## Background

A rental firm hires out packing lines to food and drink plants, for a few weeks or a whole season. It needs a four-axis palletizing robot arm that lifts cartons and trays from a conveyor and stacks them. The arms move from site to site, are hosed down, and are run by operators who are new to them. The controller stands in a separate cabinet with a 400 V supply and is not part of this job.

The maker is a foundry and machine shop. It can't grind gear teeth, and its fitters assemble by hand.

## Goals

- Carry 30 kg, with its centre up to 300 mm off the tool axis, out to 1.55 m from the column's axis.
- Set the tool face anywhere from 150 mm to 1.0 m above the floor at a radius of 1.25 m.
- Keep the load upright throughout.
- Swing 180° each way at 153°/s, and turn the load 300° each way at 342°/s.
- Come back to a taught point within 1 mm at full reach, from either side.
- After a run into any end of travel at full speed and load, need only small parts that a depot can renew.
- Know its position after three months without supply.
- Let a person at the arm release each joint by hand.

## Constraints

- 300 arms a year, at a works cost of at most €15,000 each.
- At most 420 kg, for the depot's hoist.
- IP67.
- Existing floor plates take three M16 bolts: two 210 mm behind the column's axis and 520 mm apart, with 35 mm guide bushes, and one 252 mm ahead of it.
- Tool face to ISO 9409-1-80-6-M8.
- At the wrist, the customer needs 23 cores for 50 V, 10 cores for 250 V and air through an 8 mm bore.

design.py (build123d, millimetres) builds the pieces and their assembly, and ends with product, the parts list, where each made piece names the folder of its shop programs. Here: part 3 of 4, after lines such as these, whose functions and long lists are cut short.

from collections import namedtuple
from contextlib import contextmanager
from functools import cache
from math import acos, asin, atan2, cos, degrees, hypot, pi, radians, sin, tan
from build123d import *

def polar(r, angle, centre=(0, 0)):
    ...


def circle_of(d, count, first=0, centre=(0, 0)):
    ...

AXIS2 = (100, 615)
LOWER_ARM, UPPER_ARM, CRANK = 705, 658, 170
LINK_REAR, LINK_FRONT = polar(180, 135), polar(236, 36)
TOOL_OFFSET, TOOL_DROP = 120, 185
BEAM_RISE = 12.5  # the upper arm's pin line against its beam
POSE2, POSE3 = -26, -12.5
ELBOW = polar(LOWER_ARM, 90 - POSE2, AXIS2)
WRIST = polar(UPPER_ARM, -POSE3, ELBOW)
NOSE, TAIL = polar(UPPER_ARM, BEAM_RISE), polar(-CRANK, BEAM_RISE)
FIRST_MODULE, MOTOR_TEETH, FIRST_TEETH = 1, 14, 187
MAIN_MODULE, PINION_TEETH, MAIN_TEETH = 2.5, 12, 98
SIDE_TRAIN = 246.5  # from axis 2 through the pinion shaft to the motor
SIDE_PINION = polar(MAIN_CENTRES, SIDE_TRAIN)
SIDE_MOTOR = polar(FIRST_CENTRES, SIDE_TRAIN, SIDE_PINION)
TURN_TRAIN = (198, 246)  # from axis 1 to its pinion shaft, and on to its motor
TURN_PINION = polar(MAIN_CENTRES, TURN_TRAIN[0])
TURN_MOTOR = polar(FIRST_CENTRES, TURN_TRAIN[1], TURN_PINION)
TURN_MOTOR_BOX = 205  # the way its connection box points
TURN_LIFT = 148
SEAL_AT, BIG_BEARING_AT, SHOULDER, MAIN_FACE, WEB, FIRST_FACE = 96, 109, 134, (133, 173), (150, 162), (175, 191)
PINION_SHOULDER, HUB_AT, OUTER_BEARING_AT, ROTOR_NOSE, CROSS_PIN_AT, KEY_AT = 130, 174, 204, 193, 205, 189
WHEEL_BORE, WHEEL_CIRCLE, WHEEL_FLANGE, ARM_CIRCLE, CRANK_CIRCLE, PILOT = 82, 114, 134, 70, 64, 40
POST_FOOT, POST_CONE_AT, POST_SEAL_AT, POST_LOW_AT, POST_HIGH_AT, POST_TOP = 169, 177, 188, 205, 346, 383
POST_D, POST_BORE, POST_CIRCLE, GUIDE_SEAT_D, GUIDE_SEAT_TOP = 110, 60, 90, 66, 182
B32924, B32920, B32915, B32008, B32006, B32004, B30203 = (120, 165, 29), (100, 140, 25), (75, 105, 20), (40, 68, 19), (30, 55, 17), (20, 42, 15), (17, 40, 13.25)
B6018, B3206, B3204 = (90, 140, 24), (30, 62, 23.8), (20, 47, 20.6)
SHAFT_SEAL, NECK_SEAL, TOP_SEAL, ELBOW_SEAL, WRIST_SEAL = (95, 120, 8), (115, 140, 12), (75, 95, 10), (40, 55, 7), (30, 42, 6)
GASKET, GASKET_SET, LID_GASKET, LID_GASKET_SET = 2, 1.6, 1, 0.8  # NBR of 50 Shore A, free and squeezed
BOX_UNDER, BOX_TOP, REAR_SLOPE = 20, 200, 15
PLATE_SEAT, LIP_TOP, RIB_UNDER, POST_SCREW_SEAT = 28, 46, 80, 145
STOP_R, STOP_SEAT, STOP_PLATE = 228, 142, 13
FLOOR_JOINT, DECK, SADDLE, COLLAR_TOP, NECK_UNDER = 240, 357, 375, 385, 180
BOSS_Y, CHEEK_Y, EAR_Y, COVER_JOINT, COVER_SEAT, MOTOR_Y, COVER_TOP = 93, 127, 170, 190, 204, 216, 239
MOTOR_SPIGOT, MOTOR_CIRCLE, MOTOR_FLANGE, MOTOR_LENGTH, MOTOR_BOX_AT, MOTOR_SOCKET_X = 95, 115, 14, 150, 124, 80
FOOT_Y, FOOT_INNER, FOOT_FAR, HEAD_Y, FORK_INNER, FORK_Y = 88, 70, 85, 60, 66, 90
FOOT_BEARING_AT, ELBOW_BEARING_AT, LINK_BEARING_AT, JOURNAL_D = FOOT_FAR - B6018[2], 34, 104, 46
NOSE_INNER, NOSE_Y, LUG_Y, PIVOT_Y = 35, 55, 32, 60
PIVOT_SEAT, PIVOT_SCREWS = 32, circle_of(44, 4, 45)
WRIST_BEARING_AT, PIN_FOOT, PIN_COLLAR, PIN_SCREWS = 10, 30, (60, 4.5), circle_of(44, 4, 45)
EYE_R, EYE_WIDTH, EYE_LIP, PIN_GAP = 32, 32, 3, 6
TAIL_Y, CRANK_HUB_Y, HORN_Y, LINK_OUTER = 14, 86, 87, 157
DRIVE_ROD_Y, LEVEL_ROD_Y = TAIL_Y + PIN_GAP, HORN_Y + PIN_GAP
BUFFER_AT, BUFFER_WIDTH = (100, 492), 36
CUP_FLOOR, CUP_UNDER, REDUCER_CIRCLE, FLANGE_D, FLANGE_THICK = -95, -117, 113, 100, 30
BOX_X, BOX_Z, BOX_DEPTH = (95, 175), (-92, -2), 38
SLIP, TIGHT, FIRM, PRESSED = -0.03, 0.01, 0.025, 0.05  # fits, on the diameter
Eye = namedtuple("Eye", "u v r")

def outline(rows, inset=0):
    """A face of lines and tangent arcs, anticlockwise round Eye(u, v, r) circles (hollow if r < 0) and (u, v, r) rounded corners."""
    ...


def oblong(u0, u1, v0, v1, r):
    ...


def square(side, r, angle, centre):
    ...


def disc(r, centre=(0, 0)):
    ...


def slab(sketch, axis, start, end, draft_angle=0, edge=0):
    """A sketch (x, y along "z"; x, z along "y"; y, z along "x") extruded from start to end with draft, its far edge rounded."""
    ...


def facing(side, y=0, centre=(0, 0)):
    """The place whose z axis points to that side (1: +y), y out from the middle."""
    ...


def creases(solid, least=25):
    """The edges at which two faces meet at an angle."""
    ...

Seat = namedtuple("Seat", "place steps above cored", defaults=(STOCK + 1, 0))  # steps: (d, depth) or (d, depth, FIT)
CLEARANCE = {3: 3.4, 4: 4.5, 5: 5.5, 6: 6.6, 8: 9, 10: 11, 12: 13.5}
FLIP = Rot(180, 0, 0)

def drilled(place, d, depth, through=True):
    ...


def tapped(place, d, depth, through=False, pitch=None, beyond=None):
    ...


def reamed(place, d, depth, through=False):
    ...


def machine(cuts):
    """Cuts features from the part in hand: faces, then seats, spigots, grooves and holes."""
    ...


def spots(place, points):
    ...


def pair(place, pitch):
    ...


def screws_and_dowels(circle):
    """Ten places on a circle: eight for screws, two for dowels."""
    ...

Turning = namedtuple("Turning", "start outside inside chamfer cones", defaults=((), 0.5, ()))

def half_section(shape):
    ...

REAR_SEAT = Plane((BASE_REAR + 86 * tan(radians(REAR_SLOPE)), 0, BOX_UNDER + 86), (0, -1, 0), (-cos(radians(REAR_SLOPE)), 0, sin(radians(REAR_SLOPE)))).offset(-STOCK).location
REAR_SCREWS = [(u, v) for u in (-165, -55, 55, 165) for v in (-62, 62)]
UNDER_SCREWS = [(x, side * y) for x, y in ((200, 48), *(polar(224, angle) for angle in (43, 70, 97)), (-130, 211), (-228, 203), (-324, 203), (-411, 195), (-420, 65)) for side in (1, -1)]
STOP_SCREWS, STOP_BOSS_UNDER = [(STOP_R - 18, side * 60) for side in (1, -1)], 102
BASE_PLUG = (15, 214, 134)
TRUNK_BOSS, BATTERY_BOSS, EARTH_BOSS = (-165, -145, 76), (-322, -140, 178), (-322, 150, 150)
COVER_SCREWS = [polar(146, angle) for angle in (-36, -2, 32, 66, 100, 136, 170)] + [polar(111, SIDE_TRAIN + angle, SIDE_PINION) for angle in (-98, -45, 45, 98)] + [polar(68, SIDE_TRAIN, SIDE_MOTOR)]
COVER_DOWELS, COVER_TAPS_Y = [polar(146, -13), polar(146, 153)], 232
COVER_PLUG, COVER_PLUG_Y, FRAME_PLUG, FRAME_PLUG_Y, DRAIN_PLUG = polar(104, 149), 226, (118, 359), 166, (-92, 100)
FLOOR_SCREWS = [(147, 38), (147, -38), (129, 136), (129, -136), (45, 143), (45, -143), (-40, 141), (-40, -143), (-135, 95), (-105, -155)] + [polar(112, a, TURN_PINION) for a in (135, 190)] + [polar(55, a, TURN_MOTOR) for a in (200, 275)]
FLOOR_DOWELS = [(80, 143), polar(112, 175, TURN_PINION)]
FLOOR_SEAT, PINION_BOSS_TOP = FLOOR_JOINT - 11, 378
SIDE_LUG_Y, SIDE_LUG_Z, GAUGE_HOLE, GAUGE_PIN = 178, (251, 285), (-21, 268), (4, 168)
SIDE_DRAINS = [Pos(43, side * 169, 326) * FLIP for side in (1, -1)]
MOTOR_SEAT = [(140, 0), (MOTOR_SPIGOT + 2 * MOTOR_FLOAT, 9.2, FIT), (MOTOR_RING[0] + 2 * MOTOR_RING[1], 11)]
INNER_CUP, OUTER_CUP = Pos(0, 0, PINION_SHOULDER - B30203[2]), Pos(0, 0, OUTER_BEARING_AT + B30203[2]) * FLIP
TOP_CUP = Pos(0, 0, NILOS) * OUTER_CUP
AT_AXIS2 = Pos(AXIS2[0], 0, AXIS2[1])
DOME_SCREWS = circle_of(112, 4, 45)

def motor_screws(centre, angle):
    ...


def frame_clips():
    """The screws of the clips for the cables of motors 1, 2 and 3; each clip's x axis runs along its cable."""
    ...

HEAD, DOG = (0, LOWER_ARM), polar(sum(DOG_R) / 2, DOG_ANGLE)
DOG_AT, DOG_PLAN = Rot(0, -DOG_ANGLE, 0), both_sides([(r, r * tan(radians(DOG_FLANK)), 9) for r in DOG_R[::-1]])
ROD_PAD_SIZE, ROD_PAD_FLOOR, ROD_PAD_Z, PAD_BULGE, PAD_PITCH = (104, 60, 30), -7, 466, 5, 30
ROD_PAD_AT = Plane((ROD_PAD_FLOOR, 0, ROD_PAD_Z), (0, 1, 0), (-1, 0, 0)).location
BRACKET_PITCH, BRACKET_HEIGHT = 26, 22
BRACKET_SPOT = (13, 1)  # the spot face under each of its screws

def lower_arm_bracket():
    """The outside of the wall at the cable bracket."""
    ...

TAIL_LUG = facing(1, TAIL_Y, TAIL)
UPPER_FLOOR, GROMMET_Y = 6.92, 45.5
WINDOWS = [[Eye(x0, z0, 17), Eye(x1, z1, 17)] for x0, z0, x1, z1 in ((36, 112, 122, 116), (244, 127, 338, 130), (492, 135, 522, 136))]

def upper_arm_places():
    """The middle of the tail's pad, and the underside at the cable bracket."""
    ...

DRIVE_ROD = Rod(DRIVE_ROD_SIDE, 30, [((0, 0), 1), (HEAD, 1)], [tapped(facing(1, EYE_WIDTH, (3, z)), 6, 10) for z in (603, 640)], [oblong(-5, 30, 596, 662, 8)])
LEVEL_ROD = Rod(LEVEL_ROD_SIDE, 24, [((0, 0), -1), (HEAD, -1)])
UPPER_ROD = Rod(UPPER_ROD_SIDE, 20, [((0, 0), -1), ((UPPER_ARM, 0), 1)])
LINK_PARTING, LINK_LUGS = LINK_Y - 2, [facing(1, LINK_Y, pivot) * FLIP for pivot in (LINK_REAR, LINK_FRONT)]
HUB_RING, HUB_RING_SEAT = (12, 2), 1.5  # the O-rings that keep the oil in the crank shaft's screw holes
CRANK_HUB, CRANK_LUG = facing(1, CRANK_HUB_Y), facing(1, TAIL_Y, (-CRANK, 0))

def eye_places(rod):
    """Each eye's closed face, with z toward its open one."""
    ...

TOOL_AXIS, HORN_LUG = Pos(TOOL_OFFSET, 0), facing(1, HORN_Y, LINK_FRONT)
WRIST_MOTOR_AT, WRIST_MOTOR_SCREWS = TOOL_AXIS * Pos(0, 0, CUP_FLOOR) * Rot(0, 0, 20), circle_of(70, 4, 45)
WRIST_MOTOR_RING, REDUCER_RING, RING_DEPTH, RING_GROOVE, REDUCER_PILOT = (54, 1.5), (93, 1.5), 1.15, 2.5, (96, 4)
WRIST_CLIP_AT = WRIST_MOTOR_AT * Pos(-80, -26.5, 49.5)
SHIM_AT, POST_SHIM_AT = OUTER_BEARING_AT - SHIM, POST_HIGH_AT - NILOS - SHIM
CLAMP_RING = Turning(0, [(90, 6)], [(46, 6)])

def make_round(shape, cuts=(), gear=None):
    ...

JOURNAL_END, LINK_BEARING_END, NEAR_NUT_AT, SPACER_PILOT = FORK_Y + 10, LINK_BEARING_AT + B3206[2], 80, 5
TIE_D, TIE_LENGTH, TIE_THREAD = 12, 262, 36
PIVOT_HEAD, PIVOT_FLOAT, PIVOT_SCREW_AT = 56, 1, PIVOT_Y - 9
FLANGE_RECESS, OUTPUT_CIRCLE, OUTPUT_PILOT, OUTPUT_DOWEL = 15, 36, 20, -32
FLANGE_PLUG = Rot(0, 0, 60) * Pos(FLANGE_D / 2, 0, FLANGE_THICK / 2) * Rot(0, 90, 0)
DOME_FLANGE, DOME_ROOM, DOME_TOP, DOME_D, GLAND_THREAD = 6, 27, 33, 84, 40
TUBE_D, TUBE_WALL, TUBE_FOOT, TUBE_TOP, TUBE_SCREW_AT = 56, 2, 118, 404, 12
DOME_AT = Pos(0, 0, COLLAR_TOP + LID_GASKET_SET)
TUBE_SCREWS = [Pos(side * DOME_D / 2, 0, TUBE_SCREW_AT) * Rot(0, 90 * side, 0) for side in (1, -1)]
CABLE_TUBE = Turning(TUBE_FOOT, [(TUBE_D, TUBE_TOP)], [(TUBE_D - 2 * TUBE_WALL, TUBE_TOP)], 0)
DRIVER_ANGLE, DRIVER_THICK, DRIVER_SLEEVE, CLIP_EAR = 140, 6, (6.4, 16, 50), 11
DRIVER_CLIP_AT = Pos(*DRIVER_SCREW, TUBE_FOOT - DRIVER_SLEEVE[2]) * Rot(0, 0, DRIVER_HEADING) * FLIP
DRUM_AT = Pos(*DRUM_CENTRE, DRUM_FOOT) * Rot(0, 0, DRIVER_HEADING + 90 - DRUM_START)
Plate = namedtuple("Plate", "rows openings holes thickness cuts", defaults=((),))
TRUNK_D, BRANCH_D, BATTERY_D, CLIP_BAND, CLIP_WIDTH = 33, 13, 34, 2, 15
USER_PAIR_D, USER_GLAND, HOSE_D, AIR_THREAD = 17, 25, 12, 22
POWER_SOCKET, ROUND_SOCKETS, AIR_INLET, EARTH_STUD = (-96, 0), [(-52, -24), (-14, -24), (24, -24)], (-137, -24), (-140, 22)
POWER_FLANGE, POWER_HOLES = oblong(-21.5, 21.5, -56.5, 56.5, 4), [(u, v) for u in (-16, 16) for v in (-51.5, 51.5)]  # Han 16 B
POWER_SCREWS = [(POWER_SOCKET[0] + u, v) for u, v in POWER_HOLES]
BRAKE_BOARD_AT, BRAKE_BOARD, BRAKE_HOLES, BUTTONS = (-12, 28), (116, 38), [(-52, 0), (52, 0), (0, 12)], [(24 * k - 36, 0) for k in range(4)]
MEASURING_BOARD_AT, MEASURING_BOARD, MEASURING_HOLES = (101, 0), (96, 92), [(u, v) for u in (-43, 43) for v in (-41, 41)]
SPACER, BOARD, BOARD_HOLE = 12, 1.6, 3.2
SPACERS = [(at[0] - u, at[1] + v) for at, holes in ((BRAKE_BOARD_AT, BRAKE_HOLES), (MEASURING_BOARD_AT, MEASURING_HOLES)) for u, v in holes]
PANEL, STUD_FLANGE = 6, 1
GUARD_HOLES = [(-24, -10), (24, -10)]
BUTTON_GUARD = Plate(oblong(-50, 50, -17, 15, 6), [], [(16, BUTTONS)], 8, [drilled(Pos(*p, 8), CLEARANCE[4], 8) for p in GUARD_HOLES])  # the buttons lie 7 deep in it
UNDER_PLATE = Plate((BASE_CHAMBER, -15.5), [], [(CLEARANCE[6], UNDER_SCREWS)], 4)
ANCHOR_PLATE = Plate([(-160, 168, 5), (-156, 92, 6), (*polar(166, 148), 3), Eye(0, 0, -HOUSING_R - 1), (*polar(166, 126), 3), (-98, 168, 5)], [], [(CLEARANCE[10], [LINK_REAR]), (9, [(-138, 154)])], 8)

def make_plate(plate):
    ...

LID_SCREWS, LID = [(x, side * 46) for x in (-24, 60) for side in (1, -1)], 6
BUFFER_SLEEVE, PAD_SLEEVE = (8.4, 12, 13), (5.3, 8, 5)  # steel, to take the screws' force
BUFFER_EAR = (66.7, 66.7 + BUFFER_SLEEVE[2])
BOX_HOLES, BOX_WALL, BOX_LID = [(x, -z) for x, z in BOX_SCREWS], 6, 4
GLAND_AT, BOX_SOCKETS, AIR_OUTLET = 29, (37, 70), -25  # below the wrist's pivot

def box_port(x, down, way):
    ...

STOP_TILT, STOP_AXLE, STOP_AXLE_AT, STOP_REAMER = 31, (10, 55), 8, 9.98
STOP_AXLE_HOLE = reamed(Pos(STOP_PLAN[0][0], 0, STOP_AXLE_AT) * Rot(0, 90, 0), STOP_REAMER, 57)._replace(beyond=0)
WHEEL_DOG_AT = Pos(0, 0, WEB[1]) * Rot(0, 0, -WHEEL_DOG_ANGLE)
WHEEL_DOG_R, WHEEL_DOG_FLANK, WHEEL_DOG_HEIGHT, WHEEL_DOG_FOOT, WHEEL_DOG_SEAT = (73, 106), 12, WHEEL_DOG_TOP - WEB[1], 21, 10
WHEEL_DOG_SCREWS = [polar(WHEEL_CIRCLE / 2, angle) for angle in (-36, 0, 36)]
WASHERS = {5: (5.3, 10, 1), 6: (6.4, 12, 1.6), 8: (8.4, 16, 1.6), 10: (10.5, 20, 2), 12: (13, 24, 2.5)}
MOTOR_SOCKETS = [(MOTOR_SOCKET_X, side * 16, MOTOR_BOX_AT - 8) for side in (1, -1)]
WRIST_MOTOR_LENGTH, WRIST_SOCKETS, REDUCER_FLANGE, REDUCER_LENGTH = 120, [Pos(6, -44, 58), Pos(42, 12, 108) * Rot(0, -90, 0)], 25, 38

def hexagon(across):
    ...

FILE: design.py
def make_wrist_motor():
    with BuildPart() as part:
        extrude(outline(square(62, 7, 0, (0, 0))), 8)
        add(slab(disc(25 + SLIP / 2), "z", -3, 0))
        for side, start, end in ((60, 8, 100), (62, 14, 76), (62, 78, 112)):
            add(slab(outline(square(side, 14, 0, (0, 0))), "z", start, end))
        add(make_round(Turning(112, [(59, WRIST_MOTOR_LENGTH - 4), (62, WRIST_MOTOR_LENGTH)])))
        add([socket * slab(outline(square(28, 8, 0, (0, 0))), "x", 0, 24, 0, 4) for socket in WRIST_SOCKETS])
        add(make_round(Turning(-3, [(14.1, 10), (31, 90)], chamfer=0)), mode=Mode.SUBTRACT)
        machine([cut for p in WRIST_MOTOR_SCREWS for cut in (Seat(Pos(*p, 8), [(11, 0)], WRIST_MOTOR_LENGTH), drilled(Pos(*p, 8), CLEARANCE[5], 8))])
    return part.part


def keyed_shaft(start, end):
    return slab(disc(7) + outline(oblong(0, 9, -2.5, 2.5, 0)), "z", start, end)


def make_wrist_rotor():
    with BuildPart() as part:
        revolve(half_section(Turning(-34, [(14, 10.05), (30, 89.95)], chamfer=0)), Axis.Z)
        add(keyed_shaft(-34, -14))
    return part.part


def make_reducer_case():
    """Its mounting face is z = 0."""
    with BuildPart() as part:
        revolve(half_section(Turning(1 - REDUCER_LENGTH, [(110, -REDUCER_FLANGE - 7), (121, -REDUCER_FLANGE), (125, -12), (123, -10), (127, 0), (REDUCER_PILOT[0] + SLIP, REDUCER_PILOT[1])], [(86.1, -24), (92.1, -6), (30.1, 4)], 0.5)), Axis.Z)
        machine([cut for p in spots(Pos(0, 0, -REDUCER_FLANGE) * FLIP, circle_of(REDUCER_CIRCLE, 8, 22.5)) for cut in (Seat(p, [(10.5, 0)], 14), drilled(p, CLEARANCE[5], REDUCER_FLANGE))])
    return part.part


def make_reducer_output():
    face = Pos(0, 0, -REDUCER_LENGTH) * FLIP
    return make_round(Turning(-REDUCER_LENGTH - 4, [(OUTPUT_PILOT + SLIP, -REDUCER_LENGTH), (86, -23.95), (92, -6.05)], [(0, -20), (24.1, -6.05)]),
                      [*[tapped(p, 6, 12) for p in spots(face, circle_of(OUTPUT_CIRCLE, 6))], reamed(face * Pos(OUTPUT_DOWEL, 0), 8, 14)])


def make_reducer_input():
    with BuildPart() as part:
        revolve(half_section(Turning(-19.95, [(24, -6), (30, 10)])), Axis.Z)
        add(keyed_shaft(-12, 10), mode=Mode.SUBTRACT)
    return part.part


def make_power_socket():
    with BuildPart() as part:
        extrude(outline(POWER_FLANGE), 4)
        add([slab(outline(oblong(-21.5, 21.5, -46.5, 46.5, 5)), "z", 0, 29), slab(outline(oblong(-17, 17, -42, 42, 3)), "z", -14, 0)])
        add(slab(outline(oblong(-18, 18, -43, 43, 3)), "z", 17, 29), mode=Mode.SUBTRACT)
        add([slab(outline([Eye(side * 34, 14, 5), Eye(side * 44, 27, 3)]), "x", x, x + 2.5) for side in (1, -1) for x in (-24, 21.5)])
        machine([drilled(Pos(*p, 4), CLEARANCE[4], 4) for p in POWER_HOLES])
    return part.part


def make_socket_gasket():
    return make_plate(Plate(POWER_FLANGE, [oblong(-17.5, 17.5, -43, 43, 3)], [(CLEARANCE[4], POWER_HOLES)], GASKET))


def make_round_socket():
    with BuildPart() as part:
        revolve(half_section(Turning(-9, [(20, 0), (23, 6), (27, 17)], [(0, 15), (18, 17)])), Axis.Z)
        extrude(hexagon(25), 4)
    return part.part


def make_gland(d, thread_length, across, height, bore):
    with BuildPart() as part:
        revolve(half_section(Turning(-thread_length, [(d, height)], [(bore, height)])), Axis.Z)
        add([slab(hexagon(across) - disc(d / 2 - 1), "z", start, end) for start, end in ((0, 4), (7, height - 4))])
    return part.part


def make_gland_nut():
    with BuildPart() as part:
        extrude(hexagon(46) - disc(GLAND_THREAD / 2), 5)
    return part.part


def make_air_fitting():
    with BuildPart() as part:
        revolve(half_section(Turning(-26, [(AIR_THREAD, 0), (21, 20)], [(HOSE_D, -6), (8, 0), (HOSE_D, 20)])), Axis.Z)
        extrude(hexagon(26) - disc(10), 6)
    return part.part


def make_air_plug():
    return make_round(Turning(-34, [(16, -26), (HOSE_D + 0.05, -8)], chamfer=1))


def make_socket_cap():
    return make_round(Turning(8, [(30, 20)], [(26.95, 17), (0, 20)]))


def clip_reach(d):
    return d / 2 + CLIP_EAR


def make_clip(d):
    """A rubber-lined clip along x, with its screw at the origin."""
    middle = (-clip_reach(d), d / 2 + CLIP_BAND)
    with BuildPart() as part:
        extrude(Plane.YZ * (disc(d / 2 + CLIP_BAND, middle) + outline(oblong(middle[0], 8, 0, CLIP_BAND, 0)) - disc(d / 2, middle)), CLIP_WIDTH / 2, both=True)
        machine([drilled(Pos(0, 0, CLIP_BAND), 6.4, CLIP_BAND)])
    return part.part


def make_grommet():
    """It lines a front window of the upper arm; the middle of the wall is y = 0."""
    with BuildPart() as part:
        add(slab(outline(WINDOWS[-1], -5) - outline(WINDOWS[-1], 1), "y", -5.5, 5.5))
        fillet(creases(part.solid()), 1.8)
        add(slab(outline(WINDOWS[-1], -6) - outline(WINDOWS[-1], -0.9), "y", -3.5, 3.5), mode=Mode.SUBTRACT)
    return part.part


def make_tube_bush():
    bore = CABLE_TUBE.inside[0][0]
    return make_round(Turning(-4, [(TUBE_D, 0), (bore + 0.1, 10)], [(bore - 6, 10)], 1.2))


def make_spacer():
    with BuildPart() as part:
        extrude(hexagon(5.5), SPACER)
        add(slab(disc(1.5), "z", -PANEL, 0))
        machine([tapped(Pos(0, 0, SPACER), 3, 7)])
    return part.part


def make_button():
    with BuildPart() as part:
        extrude(outline(square(12, 1, 0, (0, 0))), SPACER - GASKET_SET)
        add(slab(disc(4), "z", 0, SPACER + PANEL + 2, 0, 1))
    return part.part


def make_battery():
    return make_round(Turning(-31, [(BATTERY_D, 31)], chamfer=1))


# ---- Where each copy sits, in the order of assembly
# Screws are of class 10.9. Screws, ring nuts and the elbow cap go on with locking compound, which also seals the threads that run through a wall.
# The earth lugs are screwed down dry, on serrated washers; their stud and their face are masked from the paint.
places, bodies, joins, order = {}, {"base": []}, [], []
benches = [order]
UP, DOWN, NEAR, FAR, FRONT = (0, 0, 1), (0, 0, -1), (0, -1, 0), (0, 1, 0), (1, 0, 0)


def numbers(vector):
    return [round(v, 4) + 0.0 for v in vector]


def new(piece, body, where):
    """Names the copies of a piece at one place or several."""
    names = []
    for place in where if isinstance(where, list) else [where]:
        places.setdefault(piece, []).append(place)
        names.append(f"{piece}-{len(places[piece])}")
    bodies.setdefault(body, []).extend(names)
    return names


def step(names, way=None, travel=60, path=None):
    benches[-1].append({"put": names, **({"path": [numbers(p) for p in path]} if path else {"from": numbers(way), "travel": travel} if benches[-1] else {})})

def put(piece, body, where, way=1, travel=60, path=None, into=None, by="press"):
    """One step of the order. A way of 1 or -1 is along the copy's own z axis."""
    names = new(piece, body, where)
    step(names, places[piece][-1].z_axis.direction * way if way in (1, -1) else way, travel, path)
    joins.extend([name, into, by] for name in names if into)
    return names[0]


@contextmanager
def bench(name, way=None, travel=150, path=None):
    """What is put inside is built aside, and then fitted as one."""
    benches.append([])
    yield
    steps = benches.pop()
    benches[-1].append({"group": name, "steps": steps})
    step(["@" + name], way, travel, path)


def bearing(name, place, inner_body, outer_body, way=1, travel=120):
    rings = new(f"{name} inner", inner_body, place) + new(f"{name} outer", outer_body, place)
    step(rings, place.z_axis.direction * way, travel)
    return rings


def seat(rings, shaft, housing):
    joins.extend([ring, other, "press"] for ring, other in zip(rings, (shaft, housing)))


def press_cup(name, place, housing):
    """The gearboxes' tapered bearings come apart. Each cup goes into its casting and each cone on to its shaft beforehand, so that no press bears on rollers."""
    put(f"{name} outer", "frame", place, travel=160, into=housing)


def press_cone(name, body, place, shaft):
    put(f"{name} inner", body, place, -1, 120, into=shaft)


def fit_dowels(face, points, casting):
    """A round dowel locates, and a diamond pin, with its lands across the line between the two, sets the angle."""
    (x0, y0), (x1, y1) = points
    put("Dowel 8x24", "frame", face * Pos(x0, y0), into=casting)
    put("Diamond pin", "frame", face * Pos(x1, y1) * Rot(0, 0, degrees(atan2(y1 - y0, x1 - x0))), into=casting)


def screws(size, body, where, over=0, washer=False, travel=None):
    where = [p * Pos(0, 0, over) for p in (where if isinstance(where, list) else [where])]
    d, length = map(int, size.rpartition("M")[2].split("x"))
    if washer:
        put(f"Washer M{d}", body, where, travel=travel or 40)
    return put(size, body, [p * Pos(0, 0, WASHERS[d][2] if washer else 0) for p in where], travel=travel or length + 40)


def pivot(centre, angle=0, y=0):
    return Pos(centre[0], y, centre[1]) * Rot(0, angle, 0)


def plus(a, b):
    return a[0] + b[0], a[1] + b[1]


def meshed(toward, angle, teeth, other_teeth):
    """The angle of a gear that lies toward that way from another, so that tooth meets gap."""
    return toward + 180 + ((toward - angle) * teeth / 360 % 1 - 0.5) * 360 / other_teeth


def fit_main_wheel(place, body, shaft, with_dog=False):
    holes, dowels = screws_and_dowels(WHEEL_CIRCLE)
    under_dog = [p.position for p in spots(WHEEL_DOG_AT, WHEEL_DOG_SCREWS)] if with_dog else []
    put("Main wheel", body, place, travel=110, into=shaft)
    screws("Screw M10x25", body, spots(place, [p for p in holes if Vector(*p, WEB[1]) not in under_dog]), WEB[1], travel=110)
    put("Dowel 10x22", body, spots(place * Pos(0, 0, WEB[0] - 11), dowels), travel=100, into=shaft)
    if with_dog:
        dog = put("Wheel dog", body, foot := place * WHEEL_DOG_AT, travel=110)
        screws("Screw M10x35", body, spots(foot, WHEEL_DOG_SCREWS), WHEEL_DOG_SEAT, travel=110)
        put("Wheel buffer", body, foot * Pos(0, 0, WHEEL_DOG_FOOT), into=dog, by="glue")


def fit_pinion_shaft(place, axis, wheel):
    """The main wheel runs between its inner cone and its first wheel, so it is meshed from the side, and both shafts go into their cups together."""
    with bench(body := f"pinion shaft {axis}", (place.position - wheel.position).normalized(), 100):
        shaft = put("Pinion shaft", body, place)
        put("Key", body, place, place.x_axis.direction, 20, into=shaft)
        put("First wheel", body, place, into=shaft)
        press_cone("Pinion bearing", body, place * INNER_CUP, shaft)
        put("Pinion shim", body, place * Pos(0, 0, SHIM_AT))
        if axis == 1:
            put("Pinion Nilos ring", body, place * TOP_CUP, -1)
        press_cone("Pinion bearing", body, place * (TOP_CUP if axis == 1 else OUTER_CUP), shaft)


def fit_motor(place, rotor_place, axis):
    body = f"rotor {axis}"
    put("Motor O ring", "frame", place * Pos(0, 0, 1 - MOTOR_SEAT[-1][1]))
    with bench(f"motor {axis}", place.z_axis.direction, 80):
        step(new("Motor", "frame", place) + new("Rotor", body, rotor_place * Pos(0, 0, MOTOR_Y)))
        put("Motor pinion", body, rotor_place, -1, into=f"Rotor-{axis}", by="glue")  # retaining compound
        put("Spring pin", body, rotor_place * Pos(-11, 0, CROSS_PIN_AT) * Rot(0, 90, 0), travel=80, into=f"Rotor-{axis}")
    screws("Screw M8x25", "frame", spots(place, motor_screws((0, 0), 0)), MOTOR_FLANGE, travel=MOTOR_LENGTH + 30)
    put("Motor gasket", "frame", place * Pos(0, 0, MOTOR_LENGTH))
    put("Motor lid", "frame", lid := place * Pos(0, 0, MOTOR_LENGTH + LID_GASKET_SET))
    screws("Screw M4x16", "frame", spots(lid, LID_SCREWS), LID)


def stand_pin(piece, body, face, lug):
    """A rod's pin is pressed into its lug, and screwed down by its collar."""
    put(piece, body, face, into=lug)
    screws("Sunk screw M6x16", body, spots(face, PIN_SCREWS), PIN_COLLAR[1])


def close_eye(eye, pin_body, colour):
    put(f"{colour} pin washer", pin_body, eye * Pos(0, 0, EYE_LIP + B3204[2]), travel=20)
    screws("Button screw M8x20", pin_body, eye, EYE_LIP + B3204[2] + 6, travel=35)


LOWER, CRANK_AT, UPPER, LINK, HAND = pivot(AXIS2, POSE2), pivot(AXIS2, POSE3), pivot(ELBOW, POSE3 + BEAM_RISE), pivot(ELBOW), pivot(WRIST)
CRANK_PIN, ANCHOR, LINK_NOSE = polar(-CRANK, -POSE3, AXIS2), plus(AXIS2, LINK_REAR), plus(ELBOW, LINK_FRONT)
DRIVE_AT, LEVEL_AT, UPPER_ROD_AT = pivot(CRANK_PIN, POSE2, DRIVE_ROD_Y), pivot(ANCHOR, POSE2, LEVEL_ROD_Y), pivot(LINK_NOSE, POSE3, LEVEL_ROD_Y)
CRANK_EYE, TAIL_EYE, ANCHOR_EYE, REAR_EYE, FRONT_EYE, HORN_EYE = (at * eye for at, rod in ((DRIVE_AT, DRIVE_ROD), (LEVEL_AT, LEVEL_ROD), (UPPER_ROD_AT, UPPER_ROD)) for eye in eye_places(rod))
TURN = Pos(0, 0, TURN_LIFT)
TOOL = HAND * TOOL_AXIS
BOX = HAND * facing(1, HORN_Y)
PANEL_AT = REAR_SEAT * Pos(0, 0, GASKET_SET)
INWARD = Rot(0, 180, 0)


def assemble_base():
    base = put("Base", "base", Pos())
    put("Rating plate", "base", [Pos(-334, side * 160, BOX_TOP) for side in (1, -1)], into=base, by="glue")
    put("Blanking plug", "base", Pos(*BASE_PLUG), into=base)
    with bench("end stop", UP):
        bracket = put("Stop bracket", "base", stop := Pos(0, 0, STOP_SEAT))
        put("Stop pin", "stop pin", stop * Pos(STOP_R, 0))
        put("Stop axle", "base", stop * STOP_AXLE_HOLE.place * Pos(0, 0, -STOP_AXLE_HOLE.depth), into=bracket)
        put("Stop rubber", "base", stop * Pos(0, 0, STOP_AXLE_AT + STOP_AXLE[0] / 2), travel=80, into=bracket)
    screws("Screw M12x35", "base", spots(stop, STOP_SCREWS), STOP_PLATE)
    put("Dowel 10x22", "base", spots(Pos(0, 0, POST_FOOT - 13), screws_and_dowels(POST_CIRCLE)[1]), into=base)


def assemble_axis_1():
    pinion = TURN * Pos(*TURN_PINION) * Rot(0, 0, angle := meshed(TURN_TRAIN[0], 0, MAIN_TEETH, PINION_TEETH))
    with bench("gearbox 1", UP):
        floor = put("Gearbox floor", "frame", Pos())
        put("Oil plug", "frame", Pos(*DRAIN_PLUG, FLOOR_SEAT) * FLIP)
        fit_dowels(Pos(0, 0, FLOOR_JOINT - 12), FLOOR_DOWELS, floor)
        put("Neck seal", "frame", Pos(0, 0, POST_SEAL_AT), travel=110, into=floor)
        press_cup("Neck bearing", neck := Pos(0, 0, POST_LOW_AT), floor)
        press_cup("Pinion bearing", pinion * INNER_CUP, floor)
        with bench("gears 1", UP):
            post = put("Centre post", "base", Pos())
            put("Guide bush", "base", Pos(), -1, into=post)
            press_cone("Neck bearing", "base", neck, post)
            fit_main_wheel(TURN, "base", post)
            put("Post shim", "base", Pos(0, 0, POST_SHIM_AT))
            put("Post Nilos ring", "base", top := Pos(0, 0, POST_HIGH_AT + B32915[2]) * FLIP, -1)
            press_cone("Top bearing", "base", top, post)
            fit_pinion_shaft(pinion, 1, TURN)
        with bench("frame", UP, 170):
            frame = put("Frame", "frame", Pos())
            put("Top seal", "frame", Pos(0, 0, 2 + TOP_SEAL[2]) * top, travel=160, into=frame)
            press_cup("Top bearing", top, frame)
            press_cup("Pinion bearing", pinion * TOP_CUP, frame)
            put("Oil plug", "frame", SIDE_DRAINS, travel=110)
        screws("Screw M8x25", "frame", [Pos(*p, FLOOR_SEAT) * FLIP for p in FLOOR_SCREWS], travel=100)
    screws("Screw M12x45", "base", spots(Pos(0, 0, POST_SCREW_SEAT) * FLIP, screws_and_dowels(POST_CIRCLE)[0]), travel=200)
    put("Blanking plug", "frame", facing(1, SIDE_LUG_Y, GAUGE_HOLE), into=frame)
    put("Oil plug", "frame", facing(1, FRAME_PLUG_Y, FRAME_PLUG))
    put("Dome gasket", "frame", Pos(0, 0, COLLAR_TOP))
    with bench("dome", UP, 60):
        put("Cable dome", "frame", DOME_AT)
        put("Trunk gland", "frame", DOME_AT * Pos(0, 0, DOME_TOP))
        put("Gland nut", "frame", DOME_AT * Pos(0, 0, DOME_ROOM) * FLIP)
    screws("Button screw M6x16", "frame", spots(DOME_AT, DOME_SCREWS), DOME_FLANGE)
    with bench("cable tube", DOWN, 420):
        tube = put("Cable tube", "frame", Pos())
        arm = put("Driver arm", "frame", Pos(0, 0, TUBE_FOOT), -1, into=tube, by="weld")
        put("Cable drum", "frame", DRUM_AT, -1, into=arm, by="weld")  # a MIG fillet under the arm, inside the tongue
        put("Tube bush", "frame", Pos(0, 0, TUBE_FOOT), path=[(0, 0, -25), (*polar(100, DRIVER_ANGLE + 180), 0)], into=tube)
    for place in TUBE_SCREWS:
        screws("Set screw M6x16", "frame", DOME_AT * place)
    put("Driver sleeve", "frame", DRIVER_CLIP_AT * Pos(0, 0, -DRIVER_SLEEVE[2]), travel=130)
    put("Trunk clip", "frame", DRIVER_CLIP_AT, travel=130)
    screws("Screw M6x60", "frame", DRIVER_CLIP_AT, CLIP_BAND, travel=140)
    for clip in frame_clips():
        put("Branch clip", "frame", clip, travel=20)
        screws("Screw M6x12", "frame", clip, CLIP_BAND, travel=25)
    motor = TURN * Pos(*TURN_MOTOR)
    fit_motor(motor * Pos(0, 0, MOTOR_Y) * Rot(0, 0, TURN_MOTOR_BOX), motor * Rot(0, 0, meshed(TURN_TRAIN[1], angle, FIRST_TEETH, MOTOR_TEETH)), 1)


def assemble_side(side, axis, body, piece, pose):
    """The gear train of axis 2 (near side) or axis 3 (far side)."""
    hub, toward, out = pivot(AXIS2, pose) * facing(side), -side * SIDE_TRAIN, (0, side, 0)
    pinion = AT_AXIS2 * facing(side, 0, SIDE_PINION) * Rot(0, 0, angle := meshed(toward, side * pose, MAIN_TEETH, PINION_TEETH))
    put("Shaft seal", "frame", hub * Pos(0, 0, SEAL_AT), travel=120, into="Frame-1")
    press_cup("Shaft bearing", big := hub * Pos(0, 0, BIG_BEARING_AT), "Frame-1")
    press_cup("Pinion bearing", pinion * INNER_CUP, "Frame-1")
    small = hub * Pos(0, 0, OUTER_BEARING_AT + B32008[2]) * FLIP

    def fit_outer_cone():
        put("Shaft shim", body, hub * Pos(0, 0, SHIM_AT))
        press_cone("Cover bearing", body, small, shaft)

    with bench(f"gears {axis}", out, 170):
        shaft = put(piece, body, hub)
        press_cone("Shaft bearing", body, big, shaft)
        fit_main_wheel(hub, body, shaft, with_dog=side > 0)
        if side > 0:
            put("Dowel 10x22", body, spots(hub * Pos(0, 0, CRANK_HUB_Y - 11), screws_and_dowels(CRANK_CIRCLE)[1]), -1, into=shaft)
        else:
            fit_outer_cone()
        fit_pinion_shaft(pinion, axis, hub)
    if side > 0:  # this cone would cover the crank's screws, so it is warmed and slid on after them
        screws("Screw M10x100", body, spots(hub, screws_and_dowels(CRANK_CIRCLE)[0]), WEB[1] - 1, travel=180)
        fit_outer_cone()
    fit_dowels(AT_AXIS2 * facing(side, COVER_JOINT - 13), [(x, -side * z) for x, z in COVER_DOWELS], "Frame-1")
    name = "Far cover" if side > 0 else "Near cover"
    with bench(name.lower(), out, 60):
        cover = put(name, "frame", AT_AXIS2)
        press_cup("Cover bearing", small, cover)
        press_cup("Pinion bearing", pinion * OUTER_CUP, cover)
    screws("Screw M10x30", "frame", [AT_AXIS2 * facing(side, COVER_SEAT, p) for p in COVER_SCREWS], washer=True)
    put("Oil plug", "frame", AT_AXIS2 * facing(side, COVER_PLUG_Y, COVER_PLUG))
    motor = AT_AXIS2 * facing(side, 0, SIDE_MOTOR)
    fit_motor(motor * Pos(0, 0, MOTOR_Y) * Rot(0, 0, toward), motor * Rot(0, 0, meshed(toward, angle, FIRST_TEETH, MOTOR_TEETH)), axis)


def fit_pad(piece, body, pad):
    put(piece, body, pad)
    put("Pad sleeve", body, pair(pad, PAD_PITCH))
    screws("Button screw M5x12", body, pair(pad, PAD_PITCH), PAD_SLEEVE[2])


def fit_bracket(body, wall, thickness, way_in, screw):
    """It is tied to the harness on the bench, goes into the finished arm with it, and is screwed from outside."""
    put("Cable bracket", body, wall * Pos(0, 0, -thickness) * FLIP, path=[wall.z_axis.direction * -way_in[0], *way_in[1:]])
    screws(screw, body, pair(wall, BRACKET_PITCH), -BRACKET_SPOT[1])


def assemble_lower_arm():
    holes, dowels = screws_and_dowels(ARM_CIRCLE)
    with bench("lower arm", path=[(0, 6, 0), (0, 0, 320)]):
        arm = put("Lower arm", "lower arm", LOWER)
        fit_pad("Rod pad", "lower arm", LOWER * ROD_PAD_AT)
        put("Dog buffer", "lower arm", LOWER * DOG_AT * facing(-1, FOOT_Y), into=arm, by="glue")
        joins.append([bearing("Foot bearing", LOWER * facing(1, FOOT_BEARING_AT), "crank", "lower arm")[1], arm, "press"])
        put("Elbow spacer", "upper arm", LOWER * facing(1, 0, HEAD), travel=120)
        for side, journal in ((-1, "Near journal-1"), (1, "Far journal-1")):
            seat(bearing("Elbow bearing", LOWER * facing(side, ELBOW_BEARING_AT, HEAD), "upper arm", "lower arm"), journal, arm)
            put("Elbow seal", "lower arm", LOWER * facing(side, HEAD_Y - 0.5, HEAD) * FLIP, -1, into=arm)
        put("Buffer", "lower arm", buffer := LOWER * pivot(BUFFER_AT, -12) * Pos(0, 0, -BUFFER_WIDTH / 2), buffer.x_axis.direction)
        for side in (1, -1):
            put("Buffer sleeve", "lower arm", LOWER * facing(side, BUFFER_EAR[0], BUFFER_AT))
            screws("Buffer screw M8x30", "lower arm", LOWER * facing(side, BUFFER_EAR[1], BUFFER_AT), washer=True)
    put("Dowel 10x22", "lower arm", spots(LOWER * facing(1, -FOOT_Y - 11), dowels), travel=320, into="Arm shaft-1")
    put("Clamp ring", "lower arm", hub := LOWER * facing(1, -FOOT_INNER), path=[(0, 40, 0), LOWER.x_axis.direction * 260])
    screws("Screw M12x45", "lower arm", spots(hub, holes), CLAMP_RING.outside[0][1], travel=320)
    with bench("crank", path=[(0, -33.5, 0), CRANK_AT.x_axis.direction * -260]):  # the foot's bearing carries it until its shaft comes
        crank = put("Crank", "crank", CRANK_AT)
        put("Hub O ring", "crank", spots(CRANK_AT * facing(1, CRANK_HUB_Y - HUB_RING_SEAT / 2), screws_and_dowels(CRANK_CIRCLE)[0]))
        stand_pin("Drive pin", "crank", CRANK_AT * CRANK_LUG, crank)


def fit_rod(piece, place, ends, colours=("White", "White"), **way):
    """A rod gets its bearings on the bench, and is pushed on to its pins. ends: each eye, with the body and the name of its pin."""
    with bench(body := piece.lower(), **way):
        rod = put(piece, body, place)
        for (eye, pin_body, pin), colour in zip(ends, colours):
            seat(bearing("Eye bearing", eye * Pos(0, 0, EYE_LIP), pin_body, body, travel=50), pin, rod)
            put("Circlip", body, eye * Pos(0, 0, EYE_LIP + B3204[2] + 0.02), travel=30)
            put(f"{colour} eye cap", body, eye, travel=30, into=rod)


def assemble_upper_arm():
    put("Anchor pin", "frame", ANCHOR_EYE * Pos(0, 0, -PIN_GAP), path=[(0, -64, 0), (-150, 0, 0)], into="Frame-1")
    put("Anchor plate", "frame", AT_AXIS2 * facing(-1, -COVER_JOINT - ANCHOR_PLATE.thickness), -1)
    screws("Screw M10x30", "frame", AT_AXIS2 * facing(1, COVER_JOINT, LINK_REAR), ANCHOR_PLATE.thickness, True)
    fit_rod("Level rod", LEVEL_AT, [(ANCHOR_EYE, "frame", "Anchor pin-1"), (REAR_EYE, "link", "Link pin-2")], path=[(0, -25, 0), (-300, 0, 0)])
    close_eye(ANCHOR_EYE, "frame", "White")
    with bench("upper arm", UP, 250):
        stand_pin("Drive pin", "upper arm", UPPER * TAIL_LUG, put("Upper arm", "upper arm", UPPER))
        fit_pad("Pad", "upper arm", UPPER * upper_arm_places()[0])
        for side in (1, -1):
            put("Grommet", "upper arm", UPPER * Pos(0, side * GROMMET_Y), (0, side, 0))
    for side, journal in ((-1, "Near journal"), (1, "Far journal")):
        put(journal, "upper arm", UPPER * facing(side), travel=110, into="Upper arm-1")
        put("Ring nut", "upper arm", UPPER * facing(side, FORK_Y))
    fit_rod("Drive rod", DRIVE_AT, [(CRANK_EYE, "crank", "Drive pin-1"), (TAIL_EYE, "upper arm", "Drive pin-2")], ("White", "Black"), path=[(0, 31, 0), (-250, 0, 60)])
    close_eye(CRANK_EYE, "crank", "White")
    close_eye(TAIL_EYE, "upper arm", "Black")


def assemble_wrist():
    reducer, motor = TOOL * Pos(0, 0, CUP_UNDER), HAND * WRIST_MOTOR_AT
    with bench("wrist", FRONT, 120):
        housing = put("Wrist housing", "wrist", HAND)
        stand_pin("Link pin", "wrist", HAND * HORN_LUG, housing)
        put("Wrist spacer", "upper arm", HAND * facing(1), travel=90)
        for side, journal in ((-1, "Near pivot-1"), (1, "Far pivot-1")):
            seat(bearing("Wrist bearing", HAND * facing(side, WRIST_BEARING_AT), "upper arm", "wrist"), journal, housing)
            put("Wrist seal", "wrist", HAND * facing(side, LUG_Y - 0.5) * FLIP, -1, into=housing)
        put("Reducer O ring", "wrist", reducer * Pos(0, 0, REDUCER_PILOT[1] + RING_DEPTH / 2), -1)
        step(new("Reducer case", "wrist", reducer) + new("Reducer output", "flange", reducer) + new("Reducer input", "rotor 4", motor * Pos(0, 0, CUP_UNDER - CUP_FLOOR)), DOWN)
        screws("Screw M5x35", "wrist", spots(reducer * FLIP, circle_of(REDUCER_CIRCLE, 8, 22.5)), REDUCER_FLANGE)
        put("Wrist motor O ring", "wrist", motor * Pos(0, 0, -RING_DEPTH / 2), travel=320)
        step(new("Wrist motor", "wrist", motor) + new("Wrist rotor", "rotor 4", motor), UP, 320)
        screws("Screw M5x16", "wrist", spots(motor, WRIST_MOTOR_SCREWS), 8, travel=290)
        put("Branch clip", "wrist", HAND * WRIST_CLIP_AT, NEAR)
        screws("Screw M6x12", "wrist", HAND * WRIST_CLIP_AT, CLIP_BAND)
        with bench("tool flange", DOWN, 60):
            plate = put("Tool flange", "flange", flange := TOOL * Pos(0, 0, -TOOL_DROP))
            put("Diamond pin", "flange", flange * Pos(OUTPUT_DOWEL, 0, FLANGE_THICK - 12), into=plate)
        screws("Screw M6x25", "flange", spots(flange * Pos(0, 0, FLANGE_RECESS) * FLIP, circle_of(OUTPUT_CIRCLE, 6)))
        screws("Set screw M8x8", "flange", flange * FLANGE_PLUG, -0.3)
        put("Connection box", "wrist", BOX)
        put("Wrist gland", "wrist", BOX * box_port(BOX_X[0], GLAND_AT, -1))
        fitting = put("Air fitting", "wrist", outlet := BOX * box_port(BOX_X[1] - 10, AIR_OUTLET, -1), travel=100)
        put("Air plug", "wrist", outlet, -1, into=fitting)
        for piece, down in zip(("User signal socket", "User power socket"), BOX_SOCKETS):
            socket = put(piece, "wrist", port := BOX * box_port(BOX_X[1], down, 1))
            put("Socket cap", "wrist", port, into=socket)
    near = put("Near pivot", "upper arm", UPPER * facing(-1, 0, NOSE), into="Upper arm-1")
    screws("Sunk screw M4x16", "upper arm", spots(UPPER * facing(-1, PIVOT_Y, NOSE), PIVOT_SCREWS))
    far = put("Far pivot", "upper arm", HAND * facing(1), into="Upper arm-1")
    screws("Screw M8x70", "upper arm", HAND * facing(1, PIVOT_SCREW_AT))
    for side, head in ((-1, near), (1, far)):
        put("Pivot cap", "upper arm", HAND * facing(side), travel=20, into=head)


def assemble_link():
    with bench("link", FAR):
        link = put("Link", "link", LINK)
        seat(bearing("Link bearing", LINK * facing(1, LINK_BEARING_AT), "upper arm", "link"), "Far journal-1", link)
        put("Link circlip", "link", LINK * facing(1, LINK_BEARING_END + 0.02))
        for lug in LINK_LUGS:
            stand_pin("Link pin", "link", LINK * lug, link)
        fit_rod("Upper rod", UPPER_ROD_AT, [(FRONT_EYE, "link", "Link pin-3"), (HORN_EYE, "wrist", "Link pin-1")], way=NEAR)
        close_eye(FRONT_EYE, "link", "White")
    close_eye(REAR_EYE, "link", "White")
    close_eye(HORN_EYE, "wrist", "White")
    put("Tie rod", "upper arm", UPPER * facing(1, -JOURNAL_END - TIE_D), travel=290)
    put("End washer", "upper arm", UPPER * facing(1))
    put("Washer M12", "upper arm", UPPER * facing(-1, NEAR_NUT_AT))
    put("Lock nut M12", "upper arm", UPPER * facing(1, LINK_BEARING_END + 4))
    put("Lock nut M12", "upper arm", UPPER * facing(-1, NEAR_NUT_AT + WASHERS[12][2]))
    put("Elbow cap", "upper arm", UPPER * facing(-1))
    put("Link cap", "link", LINK * facing(1), into=link)


def assemble_electrics():
    fit_bracket("lower arm", LOWER * lower_arm_bracket(), 8, [50, LOWER.z_axis.direction * 195, LOWER.x_axis.direction * 90, (0, -200, 0)], "Button screw M6x20")
    fit_bracket("upper arm", UPPER * upper_arm_places()[1], UPPER_FLOOR, [19, (-80, 0, 0), (0, -150, 0)], "Screw M6x20")
    for piece, screw in zip(("Trunk clip", "Battery clip"), (Pos(*TRUNK_BOSS) * Rot(0, 0, 176) * FLIP, Pos(*BATTERY_BOSS) * Rot(0, 0, 90) * FLIP)):
        put(piece, "base", screw, travel=BOX_TOP)
        screws("Screw M6x12", "base", screw, CLIP_BAND, travel=BOX_TOP)
    put("Battery", "base", screw * Pos(0, -clip_reach(BATTERY_D), BATTERY_D / 2 + CLIP_BAND) * Rot(0, 90, 0), path=[(0, 42, 0), (0, 0, -55), (-200, 0, 0)], into="Battery clip-1", by="clamp")
    screws("Earth screw M6x12", "base", Pos(*EARTH_BOSS) * FLIP, washer=True, travel=BOX_TOP)
    put("Connector gasket", "base", REAR_SEAT)
    with bench("connector plate", PANEL_AT.z_axis.direction):
        put("Connector plate", "base", PANEL_AT)
        put("Earth stud", "base", stud := PANEL_AT * Pos(*EARTH_STUD) * INWARD, into="Connector plate-1", by="weld")
        put("Guard gasket", "base", PANEL_AT * Pos(*BRAKE_BOARD_AT, PANEL))
        put("Button guard", "base", guard := PANEL_AT * Pos(*BRAKE_BOARD_AT, PANEL + LID_GASKET_SET))
        screws("Screw M4x16", "base", spots(guard, GUARD_HOLES), BUTTON_GUARD.thickness)
        put("Socket gasket", "base", PANEL_AT * Pos(*POWER_SOCKET, PANEL))
        put("Power socket", "base", PANEL_AT * Pos(*POWER_SOCKET, PANEL + GASKET_SET))
        screws("Screw M4x10", "base", spots(PANEL_AT, POWER_SCREWS), PANEL + GASKET_SET + 4)
        for piece, p in zip(("User power socket", "User signal socket", "Measuring socket"), ROUND_SOCKETS):
            put(piece, "base", PANEL_AT * Pos(*p, PANEL))
        put("Air fitting", "base", PANEL_AT * Pos(*AIR_INLET) * INWARD)
        put("Washer M5", "base", stud * Pos(0, 0, STUD_FLANGE))
        put("Lock nut M5", "base", stud * Pos(0, 0, STUD_FLANGE + WASHERS[5][2]))
        put("Spacer", "base", [p * INWARD for p in spots(PANEL_AT, SPACERS)])
        brakes = PANEL_AT * Pos(*BRAKE_BOARD_AT, -SPACER)
        put("Button O ring", "base", spots(brakes * Pos(0, 0, SPACER - GASKET_SET / 2), BUTTONS), -1)
        put("Brake button", "base", spots(brakes, BUTTONS), -1, into="Brake board-1", by="solder")
        put("Brake board", "base", brakes * INWARD)
        put("Measuring board", "base", PANEL_AT * Pos(*MEASURING_BOARD_AT, -SPACER) * INWARD)
        screws("Screw M3x6", "base", [p * INWARD for p in spots(PANEL_AT, SPACERS)], SPACER + BOARD)
    screws("Button screw M6x14", "base", spots(PANEL_AT, REAR_SCREWS), PANEL)
    put("Box gasket", "wrist", BOX * Pos(0, 0, BOX_DEPTH))
    put("Box lid", "wrist", lid := BOX * Pos(0, 0, BOX_DEPTH + LID_GASKET_SET))
    screws("Screw M4x50", "wrist", spots(lid, BOX_HOLES), BOX_LID)
    put("Under gasket", "base", Pos(0, 0, PLATE_SEAT - GASKET), -1)
    put("Under plate", "base", under := Pos(0, 0, PLATE_SEAT - GASKET_SET - UNDER_PLATE.thickness), -1)
    screws("Button screw M6x14", "base", [p * FLIP for p in spots(under, UNDER_SCREWS)])


def placed(piece, shape):
    return [place * shape for place in places[piece]]


# ---- Wiring. The controller, with its drives, contactors and stop button, stands in a cabinet of its own.
# Power socket: 3 x 400 V from drives 1 to 4 to motors 1 to 3 (4.5 A, 14 A peak) and motor 4 (1.4 A, 4.2 A peak), their earths and thermistors;
#   24 V, 1.8 A from the brake relay and for the buttons, to the brake board, which feeds each brake.
#   Each motor has one screened servo cable, with its thermistor and brake in screened pairs, on a power plug of 630 V.
# Measuring socket: 24 V, 0.15 A and RS-485 to the measuring board, which reads resolvers 1 to 4, each through a screened cable and a plug of its own.
#   Without the 24 V, the 3.6 V battery excites the resolvers in pulses, and the board goes on counting their turns.
# Both 24 V rails are fused in the cabinet. With a dead cabinet, a fused 24 V battery pack on a plug of the same kind feeds the buttons through contacts 30 to 32.
# The power socket's leading earth contact feeds one crimped joint, from which the earths go to the connector plate,
#   the base, the servo cables' screens and each motor's case, which earths frame and wrist.
# User sockets: 23 screened cores for 50 V, 0.5 A and 10 cores for 250 V, 2 A with an earth, in two thin cables that bear the wrist's bend, and an air hose, to the box on the wrist.
RESOLVER_CORES = (("EXC{pair}", "red"), ("GND", "black"), ("COS{axis}", "yellow"), ("MID", "blue"), ("SIN{axis}", "green"), ("MID", "white"), ("SCREEN", "grey"))
ARM_BUNDLE_D = 23
COIL_LENGTH, COIL_PITCH, COIL_Z = 1570, 38, 44  # between its two clips, and as it is laid with axis 1 at 0


def on(place, *point):
    return numbers((place * Pos(*point)).position)

def end(copy, by, at, out, **more):
    """An end on a copy; at and out are in that copy's own frame."""
    piece, number = copy.rsplit("-", 1)
    place = places[piece][int(number) - 1]
    return {"on": copy, "by": by, "at": on(place, *at), "out": numbers(Vector(on(place, *out)) - place.position), **more}


def socket_back(copy, wall, by, depth, **more):
    return end(copy, by, (0, 0, -depth), DOWN, drawn=copy, **more) | {"on": wall}


def clip_hold(piece, number, d):
    place = places[piece][number - 1]
    return {"by": f"{piece}-{number}", "at": on(place, 0, -clip_reach(d), d / 2 + CLIP_BAND), "along": numbers(place.x_axis.direction)}


def tie_hold(number):
    place = places["Cable bracket"][number - 1]
    return {"tie": f"Cable bracket-{number}", "at": on(place, 0, 0, BRACKET_HEIGHT + ARM_BUNDLE_D / 2), "along": numbers(place.x_axis.direction)}


def covered(cover, *via):
    return {"via": list(via), "cover": cover}


def arm_harness():
    ends = {"power": socket_back("Power socket-1", "Connector plate-1", "heavy-duty 32", 14, amps=16, fitted_in_place=True),
            "user power in": socket_back("User power socket-2", "Connector plate-1", "M23 12", 9),
            "user signal in": socket_back("User signal socket-2", "Connector plate-1", "M23 26", 9),
            "user power out": socket_back("User power socket-1", "Connection box-1", "M23 12", 9, fitted_in_place=True),
            "user signal out": socket_back("User signal socket-1", "Connection box-1", "M23 26", 9, fitted_in_place=True),
            "air in": end("Air fitting-2", "fitting", (0, 0, 0), UP),
            "air out": end("Air fitting-1", "fitting", (0, 0, 0), UP),
            "earth": end("Earth stud-1", "ring M5", (0, 0, STUD_FLANGE + WASHERS[5][2]), (-0.3, 0.95, 0), row=numbers(-PANEL_AT.z_axis.direction)),
            "base earth": end("Earth screw M6x12-1", "ring M6", (0, 0, 0), (-1, 0, 0), row=DOWN),
            "earth joint": {"by": "splice", "at": [-350, 60, 36], "along": NEAR},
            "base strip": {"by": "strip", "at": [-326, -75, 45], "along": FAR},
            "box strip": {"by": "strip", "body": "wrist", "at": on(places["Wrist gland"][0], 0, 0, -14), "along": FRONT},
            "brake supply": {"board": "Brake board-1", "ref": "J1"},
            "brakes": {"board": "Brake board-1", "ref": "J2"}}
    earth = "1.5 mm2 flex green-yellow"
    wires = [*[["PE", start, "earth joint.1", earth] for start in ("power.PE", "earth.1", "base earth.1")],
             *[[net, f"power.{28 + pin}", f"brake supply.{pin}", f"AWG22 flex {colour}", 1.8] for pin, (net, colour) in enumerate((("RELEASE", "orange"), ("+24V_BRAKE", "red"), ("GND", "blue"), ("GND", "blue")), 1)]]
    user = [*[(f"CS{pin}", "signal", pin, "grey", "0.14 mm2", 0.5) for pin in range(1, 24)], ("CS_SCREEN", "signal", 26, "grey", "0.14 mm2", 0),
            *[(f"CP{pin}", "power", pin, "black", "0.34 mm2", 2) for pin in range(1, 11)], ("CP_EARTH", "power", 12, "green-yellow", "0.34 mm2", 0)]
    wires += [[net, f"{strip}.{net}", f"user {socket} {way}.{pin}", f"{size} flex {colour}", amps] for strip, way in (("base strip", "in"), ("box strip", "out")) for net, socket, pin, colour, size, amps in user]
    cables = [{"kind": "blue PU hose, 8 mm bore", "d": HOSE_D, "from": "air in", "to": "air out"},
              *[{"kind": f"{kind}, black", "d": 8.2, "from": "base strip", "to": "box strip", "cores": [[net, net, net, f"{colour} {size}", amps] for net, socket, pin, colour, size, amps in user if socket == use]}
                for use, kind in (("signal", "screened robot cable"), ("power", "robot cable 300 V"))]]
    for axis in range(1, 5):
        motor, resolver, jacket = f"motor {axis}", f"resolver {axis}", "white" if axis < 4 else "black"
        size, d, amps, brake_amps = ("0.75 mm2", 9.5, 4.5, 0.5) if axis < 4 else ("0.5 mm2", 8.5, 1.4, 0.3)
        ends[f"input {axis}"] = {"board": "Measuring board-1", "ref": f"J{axis + 1}", "keyed": "numbered sleeve"}
        if axis < 4:
            ends |= {name: end(f"Motor-{axis}", by, socket, DOWN) for name, by, socket in zip((resolver, motor), ("M17 12", "M17 9"), MOTOR_SOCKETS[::-1 if axis == 3 else 1])}
        else:
            ends |= {name: end("Wrist motor-1", by, socket.position, -socket.x_axis.direction) for name, by, socket in zip((motor, resolver), ("M17 9", "M12 8"), WRIST_SOCKETS)}
        # Each core: its net, where it goes in the base, its contact at the motor, colour, size and current
        servo = [*[(f"{phase}{axis}", f"power.{3 * (axis - 1) + pin}", pin, colour, size, amps) for pin, phase, colour in ((1, "U", "brown"), (2, "V", "black"), (3, "W", "grey"))],
                 (f"PE{axis}>PE", "earth joint.1", "PE", "green-yellow", size, 0), (f"SCREEN{axis}>PE", "earth joint.1", "shell", "grey", size, 0),
                 *[(f"PTC{axis}{leg}", f"power.{10 + 2 * axis + pin}", pin, "white", "0.25 mm2", 0) for pin, leg in ((5, "A"), (6, "B"))],
                 (f"BRAKE{axis}", f"brakes.{2 * axis - 1}", 7, "red", "0.25 mm2", brake_amps), (f"RETURN{axis}>GND", f"brakes.{2 * axis}", 8, "blue", "0.25 mm2", brake_amps)]
        cores = []
        for net, to, pin, colour, section, current in servo:
            core = net.split(">")[0]
            cores.append([core, core, str(pin), f"{colour} {section}", current])
            wires.append([net, f"base strip.{core}", to, f"{section} flex {'600 V ' * (section == size)}{colour}", current])
        cables += [{"kind": f"screened servo robot cable 600 V, {jacket}", "d": d, "from": "base strip", "to": motor, "cores": cores},
                   {"kind": f"6x0.14 screened robot cable, {jacket}", "d": 5, "from": f"input {axis}", "to": resolver,
                    "cores": [[net.format(axis=axis, pair=(axis + 1) // 2), str(pin), str(pin), colour, 0.05] for pin, (net, colour) in enumerate(RESOLVER_CORES, 1)]}]
    motor = HAND * WRIST_MOTOR_AT
    holds = {"power fork": {"at": [-326, -45, 45], "along": FAR},
             "resolver fork": {"at": [-310, -100, 72], "along": FAR},
             "base fork": {"at": [-215, -168, 57], "along": [-0.99, 0.14, 0]},
             "base clip": clip_hold("Trunk clip", 2, TRUNK_D), "driver": clip_hold("Trunk clip", 1, TRUNK_D),
             "dome": {"by": "Trunk gland-1", "at": on(places["Trunk gland"][0], 0, 0, 20), "along": UP},
             **{f"clip {axis}": clip_hold("Branch clip", axis, BRANCH_D) for axis in (1, 2, 3)},
             "lower tie": tie_hold(1), "upper tie": tie_hold(2),
             "wrist clip": clip_hold("Branch clip", 4, BRANCH_D), "wrist fork": {"at": on(motor, -62, -44, 58), "along": numbers(motor.x_axis.direction)},
             "gland": {"by": "Wrist gland-1", "at": on(places["Wrist gland"][0], 0, 0, 6), "along": FRONT}}
    white, black = "white sleeve", "black sleeve"
    # Between its two clips the trunk is a clock spring of 1.8 turns in one layer, in a greased braid on the under plate. Axis 1 winds it on to the drum or lets it out
    # to the chamber's wall, by half a turn each way, which bends it and does not twist it; from the driver to the dome it turns with the frame.
    x, y, _ = holds["driver"]["at"]
    coil = [numbers((*polar(hypot(x, y) + COIL_PITCH * back / 360, degrees(atan2(y, x)) - back), COIL_Z)) for back in range(585, 0, -45)]
    riser = [numbers((*polar(r, DRIVER_ANGLE + ahead), z)) for r, ahead, z in ((97, 29, 52), (65, 55, 70), (10, 52, TUBE_FOOT))]
    # The trunk comes in at the side opposite the sockets, and the runs lie in bows, so that the connector plate draws out by 150 with all plugged in
    runs = [covered("braid", "power fork", 250, (-322, 40, 48), (-315, 100, 62), (-350, 112, 88), "power"),
            ["power fork", 310, (-315, 60, 60), (-330, 105, 125), (-378, 126, 142), "earth"],
            ["power fork", 290, (-320, 40, 70), (-360, 110, 120), (-365, 145, 145), "base earth"],
            covered("tape", "power fork", 215, (-318, 30, 70), (-335, 70, 100), "brake supply"),
            covered("tape", "power fork", 230, (-325, 30, 42), (-345, 88, 50), (-385, 62, 72), "user power in"),
            ["power fork", 110, "earth joint"],
            covered("tape", "power fork", 200, (-318, 20, 70), (-330, 15, 115), "brakes"),
            covered("tape", "power fork", 210, (-322, 30, 55), (-350, 55, 65), "user signal in"),
            *[["resolver fork", length, (-312, -50, 90), (-318, -60, 135), (-335, -115, 145 - 18 * axis), f"input {axis}"] for axis, length in enumerate((245, 250, 260, 275), 1)],
            ["base fork", 165, (-282, -152, 50), "base strip", 30, "power fork"], covered("ties", "base fork", 132, (-280, -150, 70), "resolver fork"),
            ["base fork", 495, (-280, -140, 75), (-305, -90, 85), (-305, 105, 80), (-335, 165, 60), (-380, 145, 70), "air in"],
            ["base fork", 48, "base clip"], covered("braid", "base clip", COIL_LENGTH, *coil, "driver", 512, *riser, (0, 0, 180), (0, 0, POST_TOP), "dome"),
            covered(white, "dome", 410, (-35, 0, 492), (-130, 0, 470), (-235, 0, 390), "clip 1"),
            covered(white, "dome", 262, (-25, -22, 492), (-80, -88, 472), "clip 2"),
            covered(white, "dome", 435, (-30, 18, 490), (-130, 50, 460), (-200, 75, 385), (-185, 88, 320), "clip 3"),
            ["clip 1", 320, (-266, -55, 250), (-270, -125, 275), (-258, -153, 380), "motor 1"],
            ["clip 1", 365, (-268, -60, 238), (-266, -150, 268), (-243, -182, 380), "resolver 1"],
            ["clip 2", 161, (-80, -195, 352), (-52, -240, 332), "motor 2"], ["clip 2", 195, (-78, -190, 335), (-35, -230, 310), "resolver 2"],
            ["clip 3", 215, (-85, 175, 285), (-52, 235, 315), "motor 3"], ["clip 3", 235, (-70, 178, 273), (-22, 235, 302), "resolver 3"],
            covered(black, "dome", 685, (20, -18, 515), on(LOWER, -12, -34, 0), on(LOWER, 45, -25, 170), "lower tie",
                    780, on(LOWER, 68, 6, 560), on(LOWER, 82, 0, 630), on(UPPER, 72, 0, 50), on(UPPER, 130, 0, 118), "upper tie"),
            covered(black, "upper tie", 394, on(UPPER, 460, -14, 134), on(UPPER, 510, -48, 134), on(HAND, -40, -84, -34), "wrist clip"),
            ["wrist clip", 18, "wrist fork", 16, "motor 4"], ["wrist fork", 178, on(motor, -5, -47, 40), on(motor, 33, -33, 33), on(motor, 45, -3, 41), "resolver 4"],
            covered(black, "upper tie", 415, on(UPPER, 460, 22, 128), on(UPPER, 510, 48, 128), on(HAND, -30, 108, -36), "gland"), ["gland", 20, "box strip"],
            ["upper tie", 462, on(UPPER, 460, 22, 140), on(UPPER, 510, 50, 143), on(HAND, 0, 98, 24), "air out"],
            ["box strip", 65, "user signal out"], ["box strip", 80, "user power out"]]
    return {"name": "Arm", "after": "Connector gasket-1", "ends": ends, "holds": holds, "runs": runs, "wires": wires, "cables": cables}


def harnesses():
    link = {"name": "Measuring link", "after": "@connector plate", "runs": [["socket", 200, (-345, -30, 72), (-325, -65, 115), "board"]],
            "ends": {"socket": socket_back("Measuring socket-1", "Connector plate-1", "M23 6", 9), "board": {"board": "Measuring board-1", "ref": "J1"}},
            "cables": [{"kind": "4x0.25 screened cable", "d": 4.6, "from": "socket", "to": "board",
                        "cores": [[net, str(pin), str(pin), colour, 0.15] for pin, (net, colour) in enumerate((("+24V", "red"), ("GND", "black"), ("RS485_A", "yellow"), ("RS485_B", "green"), ("SCREEN", "grey")), 1)]}]}
    battery = {"name": "Battery leads", "after": "Connector gasket-1", "runs": [covered("twisted", "cell", 280, (-348, -50, 155), (-340, -5, 110), (-350, -45, 62), "board")],
               "ends": {"cell": end("Battery-1", "lead", (0, 0, 31), UP), "board": {"board": "Measuring board-1", "ref": "J6"}},
               "wires": [["BATTERY", "cell.1", "board.1", "AWG24 red", 0.06], ["GND", "cell.2", "board.2", "AWG24 black", 0.06]]}
    return [arm_harness(), link, battery]


# ---- The product
IRON, DUCTILE, A356, ALUMINIUM, RUBBER, ACETAL = "cast iron", "ductile iron", "aluminium A356", "aluminium 6061-T6", "rubber NBR", "acetal (POM)"
